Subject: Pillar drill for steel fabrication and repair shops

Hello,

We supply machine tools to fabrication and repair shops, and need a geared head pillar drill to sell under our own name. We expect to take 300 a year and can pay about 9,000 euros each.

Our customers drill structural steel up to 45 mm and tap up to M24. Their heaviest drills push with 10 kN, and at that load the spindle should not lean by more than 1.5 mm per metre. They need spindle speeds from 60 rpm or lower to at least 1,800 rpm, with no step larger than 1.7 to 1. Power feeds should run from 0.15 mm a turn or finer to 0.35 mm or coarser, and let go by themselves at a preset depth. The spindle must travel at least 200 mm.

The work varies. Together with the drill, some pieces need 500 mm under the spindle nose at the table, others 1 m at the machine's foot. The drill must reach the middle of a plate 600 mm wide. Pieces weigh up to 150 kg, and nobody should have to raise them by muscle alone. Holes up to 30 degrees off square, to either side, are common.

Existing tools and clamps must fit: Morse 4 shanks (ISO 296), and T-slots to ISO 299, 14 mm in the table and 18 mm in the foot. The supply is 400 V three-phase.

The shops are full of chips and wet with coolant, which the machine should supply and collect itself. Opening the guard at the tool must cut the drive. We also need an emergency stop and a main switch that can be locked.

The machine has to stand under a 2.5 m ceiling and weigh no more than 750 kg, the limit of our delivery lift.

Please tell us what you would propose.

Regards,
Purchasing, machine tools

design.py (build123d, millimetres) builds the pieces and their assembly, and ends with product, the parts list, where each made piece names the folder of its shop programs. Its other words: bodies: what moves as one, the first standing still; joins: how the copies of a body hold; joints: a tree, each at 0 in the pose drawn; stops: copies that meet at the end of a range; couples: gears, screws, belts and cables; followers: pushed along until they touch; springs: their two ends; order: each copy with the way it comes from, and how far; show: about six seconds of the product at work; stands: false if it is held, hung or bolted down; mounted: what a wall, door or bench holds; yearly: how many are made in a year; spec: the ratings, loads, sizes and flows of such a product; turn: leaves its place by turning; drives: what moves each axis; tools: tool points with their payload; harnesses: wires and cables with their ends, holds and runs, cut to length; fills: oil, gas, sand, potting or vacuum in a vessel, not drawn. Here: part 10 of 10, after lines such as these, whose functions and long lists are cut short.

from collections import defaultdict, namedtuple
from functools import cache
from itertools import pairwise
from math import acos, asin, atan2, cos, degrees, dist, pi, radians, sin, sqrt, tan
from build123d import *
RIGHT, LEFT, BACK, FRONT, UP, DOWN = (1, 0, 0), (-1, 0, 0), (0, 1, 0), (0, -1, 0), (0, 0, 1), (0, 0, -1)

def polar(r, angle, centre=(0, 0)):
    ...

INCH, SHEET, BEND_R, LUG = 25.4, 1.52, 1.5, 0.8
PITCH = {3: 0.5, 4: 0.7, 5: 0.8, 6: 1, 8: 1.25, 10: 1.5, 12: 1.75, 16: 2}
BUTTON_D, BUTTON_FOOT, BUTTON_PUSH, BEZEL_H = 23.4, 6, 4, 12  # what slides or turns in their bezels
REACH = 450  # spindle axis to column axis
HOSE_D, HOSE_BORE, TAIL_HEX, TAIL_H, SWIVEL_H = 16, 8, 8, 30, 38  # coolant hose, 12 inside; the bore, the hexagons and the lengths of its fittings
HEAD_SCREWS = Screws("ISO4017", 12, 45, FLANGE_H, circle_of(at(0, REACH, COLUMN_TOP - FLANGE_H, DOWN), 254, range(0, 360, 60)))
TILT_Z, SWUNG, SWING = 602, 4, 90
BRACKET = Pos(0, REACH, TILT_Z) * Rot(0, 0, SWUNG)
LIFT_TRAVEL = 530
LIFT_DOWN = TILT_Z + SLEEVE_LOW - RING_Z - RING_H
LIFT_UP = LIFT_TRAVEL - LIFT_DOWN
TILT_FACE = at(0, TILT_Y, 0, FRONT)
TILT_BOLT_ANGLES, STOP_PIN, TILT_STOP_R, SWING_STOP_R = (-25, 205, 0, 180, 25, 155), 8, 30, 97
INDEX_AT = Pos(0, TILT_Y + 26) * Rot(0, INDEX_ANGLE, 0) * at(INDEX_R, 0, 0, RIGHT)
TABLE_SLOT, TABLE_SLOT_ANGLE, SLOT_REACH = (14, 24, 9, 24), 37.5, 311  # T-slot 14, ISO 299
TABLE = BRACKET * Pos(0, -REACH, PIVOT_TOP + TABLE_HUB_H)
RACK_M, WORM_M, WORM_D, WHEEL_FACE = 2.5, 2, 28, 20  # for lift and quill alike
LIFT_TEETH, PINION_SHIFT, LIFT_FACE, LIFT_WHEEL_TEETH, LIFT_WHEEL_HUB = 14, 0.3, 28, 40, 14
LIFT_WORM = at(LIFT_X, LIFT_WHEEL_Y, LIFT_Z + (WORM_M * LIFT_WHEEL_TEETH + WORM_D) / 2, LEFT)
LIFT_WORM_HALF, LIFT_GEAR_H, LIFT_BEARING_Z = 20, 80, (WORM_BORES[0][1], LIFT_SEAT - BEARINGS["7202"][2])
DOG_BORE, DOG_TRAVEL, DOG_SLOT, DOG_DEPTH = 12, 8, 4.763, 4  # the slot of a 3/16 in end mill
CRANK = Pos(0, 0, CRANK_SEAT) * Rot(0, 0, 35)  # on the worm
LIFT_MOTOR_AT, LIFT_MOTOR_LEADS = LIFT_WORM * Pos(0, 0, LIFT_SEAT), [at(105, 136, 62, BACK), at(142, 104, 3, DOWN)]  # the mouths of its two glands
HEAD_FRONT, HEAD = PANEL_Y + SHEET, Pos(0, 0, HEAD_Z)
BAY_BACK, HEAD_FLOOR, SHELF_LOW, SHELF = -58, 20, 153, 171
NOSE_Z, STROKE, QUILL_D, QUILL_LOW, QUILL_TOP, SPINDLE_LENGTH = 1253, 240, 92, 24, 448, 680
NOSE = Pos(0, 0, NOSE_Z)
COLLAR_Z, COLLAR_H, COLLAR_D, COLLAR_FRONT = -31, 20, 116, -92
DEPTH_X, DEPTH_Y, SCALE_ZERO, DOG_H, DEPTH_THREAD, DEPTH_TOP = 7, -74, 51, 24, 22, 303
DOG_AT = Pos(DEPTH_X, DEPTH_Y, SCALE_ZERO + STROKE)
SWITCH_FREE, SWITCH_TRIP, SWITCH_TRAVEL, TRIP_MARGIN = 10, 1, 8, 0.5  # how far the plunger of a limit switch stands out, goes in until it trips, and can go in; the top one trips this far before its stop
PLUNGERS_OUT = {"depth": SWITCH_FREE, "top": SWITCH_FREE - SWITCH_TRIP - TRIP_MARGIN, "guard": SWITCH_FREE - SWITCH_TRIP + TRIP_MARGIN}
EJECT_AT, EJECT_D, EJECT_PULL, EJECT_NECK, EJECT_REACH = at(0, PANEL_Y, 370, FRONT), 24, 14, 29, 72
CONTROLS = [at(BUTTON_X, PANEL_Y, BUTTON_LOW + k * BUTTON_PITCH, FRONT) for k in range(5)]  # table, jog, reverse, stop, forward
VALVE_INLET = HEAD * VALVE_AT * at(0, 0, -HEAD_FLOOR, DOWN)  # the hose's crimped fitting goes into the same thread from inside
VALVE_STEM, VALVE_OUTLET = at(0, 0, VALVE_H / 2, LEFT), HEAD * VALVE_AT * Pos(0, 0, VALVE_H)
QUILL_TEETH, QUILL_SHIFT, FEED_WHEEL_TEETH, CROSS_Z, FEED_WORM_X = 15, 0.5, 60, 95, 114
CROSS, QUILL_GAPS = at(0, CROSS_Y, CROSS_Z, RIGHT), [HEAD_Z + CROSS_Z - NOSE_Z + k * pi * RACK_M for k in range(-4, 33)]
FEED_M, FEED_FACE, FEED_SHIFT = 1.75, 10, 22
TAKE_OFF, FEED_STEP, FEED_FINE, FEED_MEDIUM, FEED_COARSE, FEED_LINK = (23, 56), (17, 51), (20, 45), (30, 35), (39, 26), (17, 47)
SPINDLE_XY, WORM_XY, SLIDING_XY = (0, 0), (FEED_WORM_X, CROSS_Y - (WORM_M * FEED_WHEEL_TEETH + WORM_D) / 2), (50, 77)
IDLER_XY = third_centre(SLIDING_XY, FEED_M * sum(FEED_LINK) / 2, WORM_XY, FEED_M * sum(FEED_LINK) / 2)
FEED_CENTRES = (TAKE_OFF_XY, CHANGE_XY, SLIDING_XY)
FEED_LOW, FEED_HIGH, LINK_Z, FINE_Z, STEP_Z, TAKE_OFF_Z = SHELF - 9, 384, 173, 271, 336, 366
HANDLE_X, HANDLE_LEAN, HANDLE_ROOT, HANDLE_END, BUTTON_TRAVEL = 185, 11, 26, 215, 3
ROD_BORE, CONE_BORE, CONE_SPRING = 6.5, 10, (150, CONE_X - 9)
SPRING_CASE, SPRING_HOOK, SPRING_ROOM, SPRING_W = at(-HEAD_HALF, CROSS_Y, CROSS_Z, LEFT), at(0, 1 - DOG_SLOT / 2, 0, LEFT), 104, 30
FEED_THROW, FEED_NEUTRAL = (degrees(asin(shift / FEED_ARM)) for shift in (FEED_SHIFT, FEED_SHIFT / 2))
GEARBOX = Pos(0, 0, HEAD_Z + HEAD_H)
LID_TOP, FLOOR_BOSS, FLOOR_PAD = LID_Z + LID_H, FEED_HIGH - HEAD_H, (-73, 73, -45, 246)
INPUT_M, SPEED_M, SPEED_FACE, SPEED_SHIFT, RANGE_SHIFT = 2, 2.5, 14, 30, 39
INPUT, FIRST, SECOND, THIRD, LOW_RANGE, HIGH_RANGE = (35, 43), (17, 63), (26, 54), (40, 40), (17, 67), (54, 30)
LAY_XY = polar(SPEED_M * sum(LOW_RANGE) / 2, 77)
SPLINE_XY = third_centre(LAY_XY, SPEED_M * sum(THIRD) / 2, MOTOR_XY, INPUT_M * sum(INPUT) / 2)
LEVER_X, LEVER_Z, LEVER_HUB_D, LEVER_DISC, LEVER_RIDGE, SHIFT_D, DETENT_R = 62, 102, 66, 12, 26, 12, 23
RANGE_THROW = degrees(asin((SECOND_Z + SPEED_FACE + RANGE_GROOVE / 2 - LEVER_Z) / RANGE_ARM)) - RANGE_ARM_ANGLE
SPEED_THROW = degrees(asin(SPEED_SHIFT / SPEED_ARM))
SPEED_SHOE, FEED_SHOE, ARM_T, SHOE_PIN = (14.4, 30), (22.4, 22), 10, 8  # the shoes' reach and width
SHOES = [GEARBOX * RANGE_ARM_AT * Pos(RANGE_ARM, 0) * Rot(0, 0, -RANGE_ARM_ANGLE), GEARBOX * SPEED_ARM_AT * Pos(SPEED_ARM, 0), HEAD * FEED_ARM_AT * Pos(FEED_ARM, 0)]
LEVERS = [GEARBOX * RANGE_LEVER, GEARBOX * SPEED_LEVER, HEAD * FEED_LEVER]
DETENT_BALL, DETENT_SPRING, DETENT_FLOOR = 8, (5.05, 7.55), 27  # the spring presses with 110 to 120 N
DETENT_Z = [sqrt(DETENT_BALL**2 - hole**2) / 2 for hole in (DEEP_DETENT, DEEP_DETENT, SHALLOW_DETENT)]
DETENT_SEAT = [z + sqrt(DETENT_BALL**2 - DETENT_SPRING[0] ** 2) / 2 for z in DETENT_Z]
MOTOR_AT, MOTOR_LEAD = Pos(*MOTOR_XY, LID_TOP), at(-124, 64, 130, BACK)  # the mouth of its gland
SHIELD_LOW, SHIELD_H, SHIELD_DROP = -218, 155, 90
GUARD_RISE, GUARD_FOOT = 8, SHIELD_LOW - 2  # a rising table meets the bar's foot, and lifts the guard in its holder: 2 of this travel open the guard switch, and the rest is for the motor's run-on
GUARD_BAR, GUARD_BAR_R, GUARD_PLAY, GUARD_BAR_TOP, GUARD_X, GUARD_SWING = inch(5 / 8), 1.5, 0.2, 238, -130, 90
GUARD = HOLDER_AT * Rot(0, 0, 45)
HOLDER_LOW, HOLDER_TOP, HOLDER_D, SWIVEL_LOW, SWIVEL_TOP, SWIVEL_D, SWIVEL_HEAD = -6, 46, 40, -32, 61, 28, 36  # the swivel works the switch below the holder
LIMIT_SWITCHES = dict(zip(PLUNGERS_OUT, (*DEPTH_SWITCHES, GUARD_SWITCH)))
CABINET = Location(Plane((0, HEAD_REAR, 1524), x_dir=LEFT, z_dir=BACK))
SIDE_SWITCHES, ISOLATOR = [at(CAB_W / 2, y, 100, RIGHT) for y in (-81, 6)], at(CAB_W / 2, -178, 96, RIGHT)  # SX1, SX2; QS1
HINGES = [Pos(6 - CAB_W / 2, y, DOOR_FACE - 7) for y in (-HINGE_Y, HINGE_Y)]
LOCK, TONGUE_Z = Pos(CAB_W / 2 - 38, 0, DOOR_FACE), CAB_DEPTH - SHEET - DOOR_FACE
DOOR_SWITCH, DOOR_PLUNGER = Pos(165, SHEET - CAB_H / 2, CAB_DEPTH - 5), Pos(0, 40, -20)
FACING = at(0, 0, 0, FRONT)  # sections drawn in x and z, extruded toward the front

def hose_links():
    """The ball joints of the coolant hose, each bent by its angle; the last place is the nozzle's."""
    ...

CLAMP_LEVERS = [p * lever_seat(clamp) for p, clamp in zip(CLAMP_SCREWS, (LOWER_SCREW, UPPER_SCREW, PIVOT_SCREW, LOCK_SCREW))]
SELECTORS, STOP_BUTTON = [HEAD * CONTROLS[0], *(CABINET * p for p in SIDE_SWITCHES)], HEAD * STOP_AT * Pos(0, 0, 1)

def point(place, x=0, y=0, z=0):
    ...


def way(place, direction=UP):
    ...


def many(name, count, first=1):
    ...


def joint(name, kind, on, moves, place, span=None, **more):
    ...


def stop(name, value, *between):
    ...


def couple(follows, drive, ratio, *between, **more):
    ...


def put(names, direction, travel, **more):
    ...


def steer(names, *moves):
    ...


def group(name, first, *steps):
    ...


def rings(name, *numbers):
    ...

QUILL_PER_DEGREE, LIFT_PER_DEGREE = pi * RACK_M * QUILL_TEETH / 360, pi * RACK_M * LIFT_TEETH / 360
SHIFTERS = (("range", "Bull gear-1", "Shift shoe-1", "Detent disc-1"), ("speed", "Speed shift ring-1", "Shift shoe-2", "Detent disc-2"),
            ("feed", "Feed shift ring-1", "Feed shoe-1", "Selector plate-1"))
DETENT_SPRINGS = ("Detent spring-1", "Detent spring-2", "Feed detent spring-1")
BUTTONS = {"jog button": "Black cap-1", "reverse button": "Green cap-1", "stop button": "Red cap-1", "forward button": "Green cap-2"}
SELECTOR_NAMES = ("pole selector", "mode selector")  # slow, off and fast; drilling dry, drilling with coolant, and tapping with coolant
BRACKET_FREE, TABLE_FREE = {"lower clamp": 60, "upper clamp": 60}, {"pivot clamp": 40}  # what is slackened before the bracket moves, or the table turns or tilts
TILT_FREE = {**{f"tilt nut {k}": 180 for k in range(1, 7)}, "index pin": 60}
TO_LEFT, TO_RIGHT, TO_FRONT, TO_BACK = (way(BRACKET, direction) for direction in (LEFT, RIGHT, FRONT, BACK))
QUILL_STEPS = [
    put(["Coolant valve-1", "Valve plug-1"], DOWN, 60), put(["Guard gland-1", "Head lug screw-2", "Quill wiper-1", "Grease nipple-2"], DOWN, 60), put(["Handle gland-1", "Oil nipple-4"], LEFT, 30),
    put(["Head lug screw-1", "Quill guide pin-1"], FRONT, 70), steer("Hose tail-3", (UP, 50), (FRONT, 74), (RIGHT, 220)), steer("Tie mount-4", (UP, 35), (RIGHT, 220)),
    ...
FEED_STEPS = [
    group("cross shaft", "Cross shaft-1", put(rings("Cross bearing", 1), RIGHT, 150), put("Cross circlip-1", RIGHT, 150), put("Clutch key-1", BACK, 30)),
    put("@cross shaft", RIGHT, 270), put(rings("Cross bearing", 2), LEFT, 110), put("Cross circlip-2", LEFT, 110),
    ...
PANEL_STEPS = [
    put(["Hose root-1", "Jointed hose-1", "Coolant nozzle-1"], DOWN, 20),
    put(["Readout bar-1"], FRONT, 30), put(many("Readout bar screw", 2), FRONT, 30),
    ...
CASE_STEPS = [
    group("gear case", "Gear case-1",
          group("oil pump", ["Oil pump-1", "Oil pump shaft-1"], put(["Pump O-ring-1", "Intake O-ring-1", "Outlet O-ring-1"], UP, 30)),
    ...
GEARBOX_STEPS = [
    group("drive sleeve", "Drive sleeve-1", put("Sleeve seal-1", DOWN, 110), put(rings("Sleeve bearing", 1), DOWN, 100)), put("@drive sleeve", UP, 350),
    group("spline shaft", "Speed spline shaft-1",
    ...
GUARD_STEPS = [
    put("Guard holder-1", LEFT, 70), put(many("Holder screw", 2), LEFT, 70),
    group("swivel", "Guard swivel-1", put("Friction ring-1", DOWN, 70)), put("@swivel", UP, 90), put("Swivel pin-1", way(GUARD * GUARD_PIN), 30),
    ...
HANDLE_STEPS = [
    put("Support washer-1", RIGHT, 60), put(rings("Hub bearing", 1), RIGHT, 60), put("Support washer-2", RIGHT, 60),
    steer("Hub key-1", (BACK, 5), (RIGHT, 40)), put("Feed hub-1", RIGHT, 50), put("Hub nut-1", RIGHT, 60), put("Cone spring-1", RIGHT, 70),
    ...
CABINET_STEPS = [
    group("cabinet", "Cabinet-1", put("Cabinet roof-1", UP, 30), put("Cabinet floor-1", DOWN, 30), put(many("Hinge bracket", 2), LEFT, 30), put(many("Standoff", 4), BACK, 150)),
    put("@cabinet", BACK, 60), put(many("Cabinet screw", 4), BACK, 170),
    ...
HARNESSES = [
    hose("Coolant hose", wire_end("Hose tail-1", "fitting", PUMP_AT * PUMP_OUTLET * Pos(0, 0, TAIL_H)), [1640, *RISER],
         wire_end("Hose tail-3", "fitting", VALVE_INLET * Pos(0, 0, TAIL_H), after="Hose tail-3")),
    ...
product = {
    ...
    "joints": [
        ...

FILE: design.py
        joint("fine feed", "turn-slide", "frame", "fine feed wheel", HEAD * Pos(*WORM_XY, -36), {"slide": [0, DOG_TRAVEL]}, holds_by="hand"),
        joint("depth screw", "hinge", "quill", "depth screw", HEAD * Pos(DEPTH_X, DEPTH_Y, COLLAR_Z + 10), holds_by=["Thumb screw-1", "Depth screw-1"]),
        joint("depth dog", "slide", "quill", "depth dog", HEAD * DOG_AT, (-STROKE, 0)),
        *[joint(f"{name} plunger", "slide", "frame", f"{name} plunger", HEAD * LIMIT_SWITCHES[name], (SWITCH_FREE - SWITCH_TRAVEL - out, SWITCH_FREE - out))
          for name, out in PLUNGERS_OUT.items()],
        joint("ejector", "slide", "frame", "ejector", HEAD * EJECT_AT * Pos(0, 0, -30), (0, EJECT_PULL)),
        joint("sleeve", "hinge", "frame", "sleeve", GEARBOX),
        joint("lay shaft", "hinge", "frame", "lay shaft", GEARBOX * Pos(*LAY_XY, 10)),
        joint("spline shaft", "hinge", "frame", "spline shaft", GEARBOX * Pos(*SPLINE_XY, 10)),
        joint("oil pump", "hinge", "frame", "oil pump", GEARBOX * Pos(*SPLINE_XY, FLOOR_BOSS - 10)),
        joint("rotor", "hinge", "frame", "rotor", GEARBOX * MOTOR_AT),
        joint("range cluster", "slide", "sleeve", "range cluster", GEARBOX * Pos(0, 0, LEVER_Z), (0, RANGE_SHIFT)),
        joint("speed cluster", "slide", "spline shaft", "speed cluster", GEARBOX * Pos(*SPLINE_XY, LEVER_Z), (-SPEED_SHIFT, SPEED_SHIFT)),
        *[joint(name, "hinge", "frame", name, HEAD * Pos(*xy, SHELF))
          for name, xy in zip(("take off shaft", "change shaft", "feed spline shaft", "feed idler", "overload gear", "feed worm"), (*FEED_CENTRES, IDLER_XY, WORM_XY, WORM_XY))],
        joint("feed cluster", "slide", "feed spline shaft", "feed cluster", HEAD * Pos(*SLIDING_XY, FINE_Z), (-FEED_SHIFT, FEED_SHIFT)),
        joint("feed wheel", "hinge", "frame", "feed wheel", HEAD * CROSS * Pos(0, 0, FEED_WORM_X)),
        *[joint(f"{name} lever", "hinge", "frame", f"{name} lever", LEVERS[k], span, holds_by=[f"Detent ball-{k + 1}", plate])
          for k, ((name, _, _, plate), span) in enumerate(zip(SHIFTERS, ((0, RANGE_THROW), (-SPEED_THROW, SPEED_THROW), (-FEED_THROW, FEED_THROW))))],
        *[joint(f"{name} shoe", "hinge", f"{name} lever", f"{name} shoe", p * Pos(0, 0, ARM_T / 2)) for (name, _, _, _), p in zip(SHIFTERS, SHOES)],
        *[joint(f"detent {k + 1}", "slide", f"{name} lever", f"detent {k + 1}", LEVERS[k] * Pos(0, DETENT_R, DETENT_Z[k]), (0, DETENT_BALL / 2 + 0.2 - DETENT_Z[k]))
          for k, (name, _, _, _) in enumerate(SHIFTERS)],
        joint("guard swing", "turn-slide", "frame", "guard swivel", HEAD * GUARD * Pos(0, 0, 20), {"turn": [-GUARD_SWING, 0], "slide": [0, GUARD_RISE]},
              holds_by=["Friction ring-1", "Guard holder-1"]),
        joint("guard height", "slide", "guard swivel", "guard", HEAD * GUARD, (SWIVEL_TOP - GUARD_BAR_TOP, 0), holds_by=["Thumb screw-2", "Guard bar-1"]),
        joint("shield", "slide", "guard", "inner shield", HEAD * Pos(0, -40, SHIELD_LOW + SHIELD_H / 2), (-SHIELD_DROP, 0), holds_by=["Shield knob-1", "Outer shield-1"]),
        joint("door", "hinge", "frame", "door", CABINET * HINGES[0] * FACING, (0, 100), after={"door lock": 90}, holds_by="hand", lifts_off=True),
        joint("door lock", "hinge", "door", "door lock", CABINET * LOCK, (0, 90)),
        joint("door plunger", "slide", "frame", "door plunger", CABINET * DOOR_SWITCH * DOOR_PLUNGER, (-3, 6)),
        joint("main switch", "hinge", "frame", "main switch", CABINET * ISOLATOR * Pos(0, 0, 15), (0, 90)),
        joint("emergency stop", "slide", "frame", "emergency stop", STOP_BUTTON * Pos(0, 0, BUTTON_FOOT), (-BUTTON_PUSH, 0)),
        *[joint(name, "slide", "frame", name, HEAD * p * Pos(0, 0, BUTTON_FOOT), (-BUTTON_PUSH, 0), holds_by="hand") for name, p in zip(BUTTONS, CONTROLS[1:])],
        joint("lift selector", "hinge", "frame", "lift selector", SELECTORS[0] * Pos(0, 0, BUTTON_FOOT), (-45, 45), holds_by="hand"),
        *[joint(name, "hinge", "frame", name, p * Pos(0, 0, BUTTON_FOOT), (-45, 45)) for name, p in zip(SELECTOR_NAMES, SELECTORS[1:])],
    ],
    "stops": [
        stop("quill", 0, "Stop pad-1", "Ejector plunger-1"), stop("quill", -STROKE, "Depth dog-1", "Head-1"),
        stop("table lift", -LIFT_DOWN, "Table bracket-1", "Rack ring-1"), stop("table lift", LIFT_UP, "Table bracket-1", "Rack stop-1"),
        stop("index pin", 0, "Index knob-1", "Table bracket-1"),
        stop("ejector", 0, "Ejector knob-1", "Front panel-1"), stop("ejector", EJECT_PULL, "Ejector plunger-1", "Front panel-1"),
        *[s for k in (1, 2, 3) for s in (stop(f"button {k}", 0, f"Push rod tip-{k}", f"Feed handle-{k}"), stop(f"button {k}", -BUTTON_TRAVEL, f"Handle button-{k}", f"Feed handle-{k}"))],
        *[stop("guard swing.turn", value, "Swivel pin-1", "Guard holder-1") for value in (-GUARD_SWING, 0)],
        stop("guard swing.slide", 0, "Guard swivel-1", "Guard holder-1"), stop("guard swing.slide", GUARD_RISE, "Swivel pin-1", "Guard holder-1"),
        stop("guard height", SWIVEL_TOP - GUARD_BAR_TOP, "Guard bar cap-1", "Guard swivel-1"),
        *[stop("shield", value, "Shield knob-1", "Outer shield-1") for value in (-SHIELD_DROP, 0)],
    ],
    "couples": [
        couple("sleeve", "spindle", 1, "Drive sleeve-1", "Spindle-1"),
        couple("lay shaft", "sleeve", -LOW_RANGE[1] / LOW_RANGE[0], "Lay shaft-1", "Bull gear-1"),
        couple("spline shaft", "lay shaft", -THIRD[1] / THIRD[0], "Third sliding gear-1", "Third gear-1"),
        couple("rotor", "spline shaft", -INPUT[1] / INPUT[0], "Motor pinion-1", "Input gear-1"),
        couple("oil pump", "spline shaft", 1, "Oil pump shaft-1", "Speed spline shaft-1"),
        couple("range cluster", "range lever", RANGE_SHIFT / RANGE_THROW, "Bull gear-1", "Shift shoe-1"),  # the shoe in its groove: the mean ratio over the throw
        *[couple(f"{name} shoe", f"{name} lever", turn, shoe, flank) for (name, flank, shoe, _), turn in zip(SHIFTERS, (-1, 1, -1))],  # the grooves keep the shoes level
        couple("take off shaft", "sleeve", -TAKE_OFF[0] / TAKE_OFF[1], "Take off gear-1", "Drive sleeve-1"),
        couple("change shaft", "take off shaft", -FEED_STEP[0] / FEED_STEP[1], "Step gear-1", "Take off shaft-1"),
        couple("feed spline shaft", "change shaft", -FEED_FINE[0] / FEED_FINE[1], "Fine sliding gear-1", "Change shaft-1"),
        couple("feed idler", "feed spline shaft", -FEED_LINK[0] / FEED_LINK[1], "Feed idler-1", "Feed spline shaft-1"),
        couple("overload gear", "feed idler", -FEED_LINK[1] / FEED_LINK[0], "Overload gear-1", "Feed idler-1"),
        couple("feed worm", "overload gear", 1, "Overload ball-1", "Overload gear-1"),
        couple("feed wheel", "feed worm", 1 / FEED_WHEEL_TEETH, "Feed wheel-1", "Feed worm-1"),
        couple("handles", "quill", -1 / QUILL_PER_DEGREE, "Cross shaft-1", "Quill-1"),
        couple("lift pinion", "table lift", 1 / LIFT_PER_DEGREE, "Lift pinion-1", "Lift rack-1"),
        couple("lift worm", "lift pinion", LIFT_WHEEL_TEETH, "Lift worm-1", "Lift wheel-1"),
        couple("limits shaft", "lift pinion", 1, "Limits shaft-1", "Lift pinion-1"),
        couple("depth dog", "depth screw", -PITCH[12] / 360, "Depth dog-1", "Depth screw-1"),
    ],
    "followers": [
        *[{"joint": f"{name} cluster", "between": [flank, shoe], "toward": -1} for name, flank, shoe, _ in SHIFTERS[1:]],  # these hang on their shoes
        *[{"joint": f"detent {k}", "between": [f"Detent ball-{k}", plate], "toward": -1} for k, (_, _, _, plate) in enumerate(SHIFTERS, 1)],
        {"joint": "cone rod", "between": ["Switch cone-1", *many("Push rod tip", 3)], "toward": 1},
        {"joint": "handle plunger", "between": ["Handle switch plunger-1", "Cone rod-1"], "toward": -1},
        {"joint": "depth plunger", "between": ["Switch plunger-1", "Trip screw-1"], "toward": 1},
        {"joint": "top plunger", "between": ["Switch plunger-2", "Trip screw-2"], "toward": 1},
        {"joint": "guard plunger", "between": ["Switch plunger-3", "Guard swivel-1"], "toward": 1},
        {"joint": "door plunger", "between": ["Door switch plunger-1", "Cabinet door-1"], "toward": 1},
    ],
    "springs": [
        {"copy": "Return spring-1", "from": ["frame", point(HEAD * SPRING_CASE, -56, 0.5, 16)], "to": ["cross shaft", point(HEAD * SPRING_CASE, 9, 0, 16)]},
        {"copy": "Crank spring-1", "from": ["bracket", point(BRACKET * LIFT_MOTOR_AT, z=LIFT_GEAR_H)], "to": ["crank", point(BRACKET * LIFT_WORM * CRANK)]},
        {"copy": "Plunger spring-1", "from": ["ejector", point(HEAD * EJECT_AT, z=-EJECT_NECK)], "to": ["frame", point(HEAD * EJECT_AT, z=-SHEET)]},
        {"copy": "Cone spring-1", "from": ["cross shaft", point(HEAD * CROSS, z=CONE_SPRING[0])], "to": ["cone rod", point(HEAD * CROSS, z=CONE_SPRING[1])]},
        *[{"copy": DETENT_SPRINGS[k], "from": [f"{name} lever", point(LEVERS[k], 0, DETENT_R, DETENT_FLOOR)], "to": [f"detent {k + 1}", point(LEVERS[k], 0, DETENT_R, DETENT_SEAT[k])]}
          for k, (name, _, _, _) in enumerate(SHIFTERS)],
    ],
    "drives": [
        {"joint": "spindle", "by": ["Motor-1", "Motor shaft-1"], "rated": 85, "peak": 170, "speed": 1735, "brake": False},
        {"joint": "table lift", "by": ["Lift motor-1", "Lift motor output-1"], "rated": 6000, "peak": 7300, "speed": 12.8, "brake": False},
    ],
    "tools": [{"on": "Spindle-1", "at": point(NOSE), "payload_kg": 5}, {"on": "Table-1", "at": point(TABLE), "payload_kg": 200}],
    "stands": False,
    "mounted": ["Base-1"],
    "fills": [{"in": "Gear case-1", "of": "mineral oil", "litres": 2.6}, {"in": "Feed box-1", "of": "mineral oil", "litres": 0.08}, {"in": "Base-1", "of": "water", "litres": 9}],
    # Supply: 400 V three-phase, 9 A, fused 16 A in the building, by the supply cable to the isolator QS1.
    #   spindle motor 6.5 A: breaker QF1, contactors KM1 and KM2, pole switch SX1, motor cable
    #   coolant pump 0.6 A: QF2, KM3, terminals 1 to 3, pump cable down the column
    #   lift motor 0.9 A: QF3, KM4 and KM5, terminals 7 to 9, lift cable; four more of its cores, and the limit cable, put the lift limits in the way of their coils
    #   earth: the supply's and every other earth wire has its own way in the earth bar
    # Transformer, behind fuses 1 and 2 (500 V, 1 A):
    #   24 V 2 A, fuse 3 (2.5 A): contactor coils; the stop button (head wiring), the guard switch (its cable) and the door switch drop KM6, and with it all motors and the clutch;
    #     with only the guard switch open, the table can still be lowered
    #   27 V 1.5 A, fuses 4 to 6 (2 A): rectifier, KM6, controller, terminal 19, head wiring, clutch brush; back through the head
    #   18 V 0.4 A, fuses 7 and 8 (1 A): controller, whose 24 V feeds buttons, depth switches, lamps and tachometer (head wiring) and the handle switch (its cable) through fuse 9 (0.25 A)
    "harnesses": HARNESSES,
    "order": [  # by crane, on eye bolts that come out again: base and table by their T-slots, column, bracket and motor by their lifting threads, the bare gear case by the M8 threads for its lid;
        # the finished head and the whole machine hang level on three legs, clear of the motor, from the M16 in the head's roof and the two M12 in the gear lid (the bare head: its front M10)
        # medium threadlocker goes on the nuts and screws of all that turns, on lever rods and on the screws inside the gearbox; thread sealant on plugs and fittings
        {"put": ["Base-1"]},
        put(["Sight glass-1", "Sight glass-2"], RIGHT, 30), put("Plug-1", BACK, 30),
        put(["Chip basket-1", "Port cap-1"], UP, 50), put(["Coolant pump-1", "Tank cover-1"], UP, 120), put([*many("Pump screw", 4), *many("Tank cover screw", 3), "Hose tail-1", "Hose tail-2"], UP, 30),
        group("column", "Column-1", put(many("Top stop pin", 2), UP, 40),
              group("bracket", "Table bracket-1", put(["Short wiper-1", "Long wiper-1"], UP, 20)),
              put("Lift rack-1", DOWN, 1100), put("@bracket", DOWN, 620), put("Rack ring-1", DOWN, 280), put(["Rack screw-1", "Swing stop pin-1"], DOWN, 280),
              put("Rack stop-1", TO_LEFT, 60), put("Column foot-1", DOWN, 240), put("Foot gland-1", BACK, 30), put("Hose grommet-1", RIGHT, 30)),
        put("@column", UP, 60), steer(many("Foot screw", 4)[::2], (UP, 70), (FRONT, 300)), steer(many("Foot screw", 4)[1::2], (UP, 70), (BACK, 300)),
        group("lift pinion", "Lift pinion-1", put("Lift wheel key-1", TO_RIGHT, 30), put("Lift wheel-1", TO_BACK, 70)),
        group("lift cover", "Lift cover-1", put("Lift bush-2", TO_FRONT, 30)), put("Lift bush-1", TO_FRONT, 40),
        put(rings("Worm bearing", 1), TO_LEFT, 120), put("@lift pinion", TO_BACK, 180), put("@lift cover", TO_BACK, 50), put(many("Lift cover screw", 4), TO_BACK, 40),
        put(["Lift limits-1", "Limits shaft-1"], TO_BACK, 40), put(many("Limits screw", 2), TO_BACK, 80),
        put("Lift worm-1", TO_LEFT, 120, lead=pi * WORM_M, at=point(BRACKET * LIFT_WORM)), put(rings("Worm bearing", 2), TO_LEFT, 150), put("Lift worm key-1", TO_BACK, 30),
        put(["Lift motor-1", "Lift motor output-1"], TO_LEFT, 150), put([*many("Lift motor screw", 4), "Lift circlip-1"], TO_LEFT, 110),
        put("Dog pin-1", way(BRACKET * LIFT_WORM * CRANK, LEFT), 40), put("Oil nipple-1", UP, 20),
        put("Crank spring-1", TO_LEFT, 60), put("Lift crank-1", TO_LEFT, 40), put(["End washer-1", "Crank handle-1"], TO_LEFT, 30), put("End screw-1", TO_LEFT, 30),
        put(["Lower clamp screw-1", "Upper clamp screw-1"], TO_RIGHT, 160), put("Clamp lever-1", UP, 20), put("Lever knob-1", UP, 20),
        put("Clamp lever-2", DOWN, 20), put("Lever knob-2", DOWN, 20),
        *[put(f"Tilt bolt-{k}", TO_FRONT, 40, turn={"at": point(BRACKET * TILT_FACE), "axis": TO_FRONT, "angle": 90 - angle}) for k, angle in enumerate(TILT_BOLT_ANGLES, 1)],
        group("support", "Table support-1", put("Tilt stop pin-1", TO_BACK, 20)),
        put("@support", TO_FRONT, 70), put(many("Tilt washer", 6), TO_FRONT, 30), put(many("Tilt nut", 6), TO_FRONT, 30),
        group("index pin", "Index pin-1", put("Index O-ring-1", way(BRACKET * INDEX_AT), 30)),
        put("@index pin", way(BRACKET * INDEX_AT), 100), put("Index knob-1", way(BRACKET * INDEX_AT), 20),
        put("Table-1", UP, 150), put("Table strainer-1", UP, 110), put("Table plug-1", TO_FRONT, 30), put("Drain bush-1", DOWN, 30), put(["Hose swivel-1", "Swivel tail-1"], DOWN, 30),
        put("Tapped cotter-1", TO_LEFT, 60), put("Plain cotter-1", TO_RIGHT, 60), put("Clamp bearing-1", TO_RIGHT, 60), put("Pivot clamp screw-1", TO_RIGHT, 90),
        put("Short lever-1", way(CLAMP_LEVERS[2]), 20), put("Lever knob-3", way(CLAMP_LEVERS[2]), 20),
        group("head", "Head-1", *QUILL_STEPS, *FEED_STEPS, *CASE_STEPS, *PANEL_STEPS, *GEARBOX_STEPS, *GUARD_STEPS, *HANDLE_STEPS),
        put("@head", UP, 60),
        *[steer(f"Head screw-{k}", (DOWN, 60), ((p.position - Vector(0, REACH, p.position.Z)).normalized(), 80), (RIGHT if p.position.X > 0 else LEFT, 300))
          for k, p in enumerate(HEAD_SCREWS.places, 1)],
        *CABINET_STEPS,
    ],
    "show": [
        {"move": BRACKET_FREE, "seconds": 0.3},
        {"move": {"table swing": -SWUNG, "table lift": 200}, "seconds": 1.2},
        {"move": dict.fromkeys(BRACKET_FREE, 0), "seconds": 0.3},
        {"move": {"spindle": -1440, "quill": -STROKE + 10}, "seconds": 2, "steady": True},
        {"move": {"spindle": -2160, "quill": 0}, "seconds": 1, "steady": True},
        {"move": {**BRACKET_FREE, **TABLE_FREE, **TILT_FREE}, "seconds": 0.6},
        {"move": {"table lift": -80, "table swing": -50}, "seconds": 1.2},
        {"move": {"table turn": 30, "table tilt": -20, "guard swing.turn": -80}, "seconds": 0.9},
    ],
    "spec": {
        "grams": 620000,
        "size": [None, None, 2250], "volts": 400, "watts": 3400,
        "flows": [{"of": "water", "bar": 0.3, "in": point(VALVE_INLET, z=TAIL_H - 2), "out": point(VALVE_OUTLET * hose_links()[-1], z=24), "bore": 3.5,
                   "open": {"coolant valve": 0}, "shut": {"coolant valve": 90}}],
        "mates": [["Spindle-1", "MT4 socket"], ["Table-1", "T-slot 14", point(TABLE, *polar(SLOT_REACH / 2, TABLE_SLOT_ANGLE)), way(TABLE * Rot(0, 0, TABLE_SLOT_ANGLE), RIGHT)],
                  ["Base-1", "T-slot 18"]],
        "work": [{"drive": "quill", "by": "motor", "out": "quill", "travel": STROKE, "newtons": 12000, "rated": 13000},
                 {"drive": "table lift", "by": "motor", "out": "table lift", "travel": LIFT_TRAVEL, "newtons": 2000, "rated": 6000}],
        "loads": [{"on": "Spindle-1", "newtons": 12000, "way": list(UP), "at": point(NOSE)}, {"on": "Table-1", "newtons": 14000, "way": list(DOWN), "at": point(TABLE)}],
    },
}
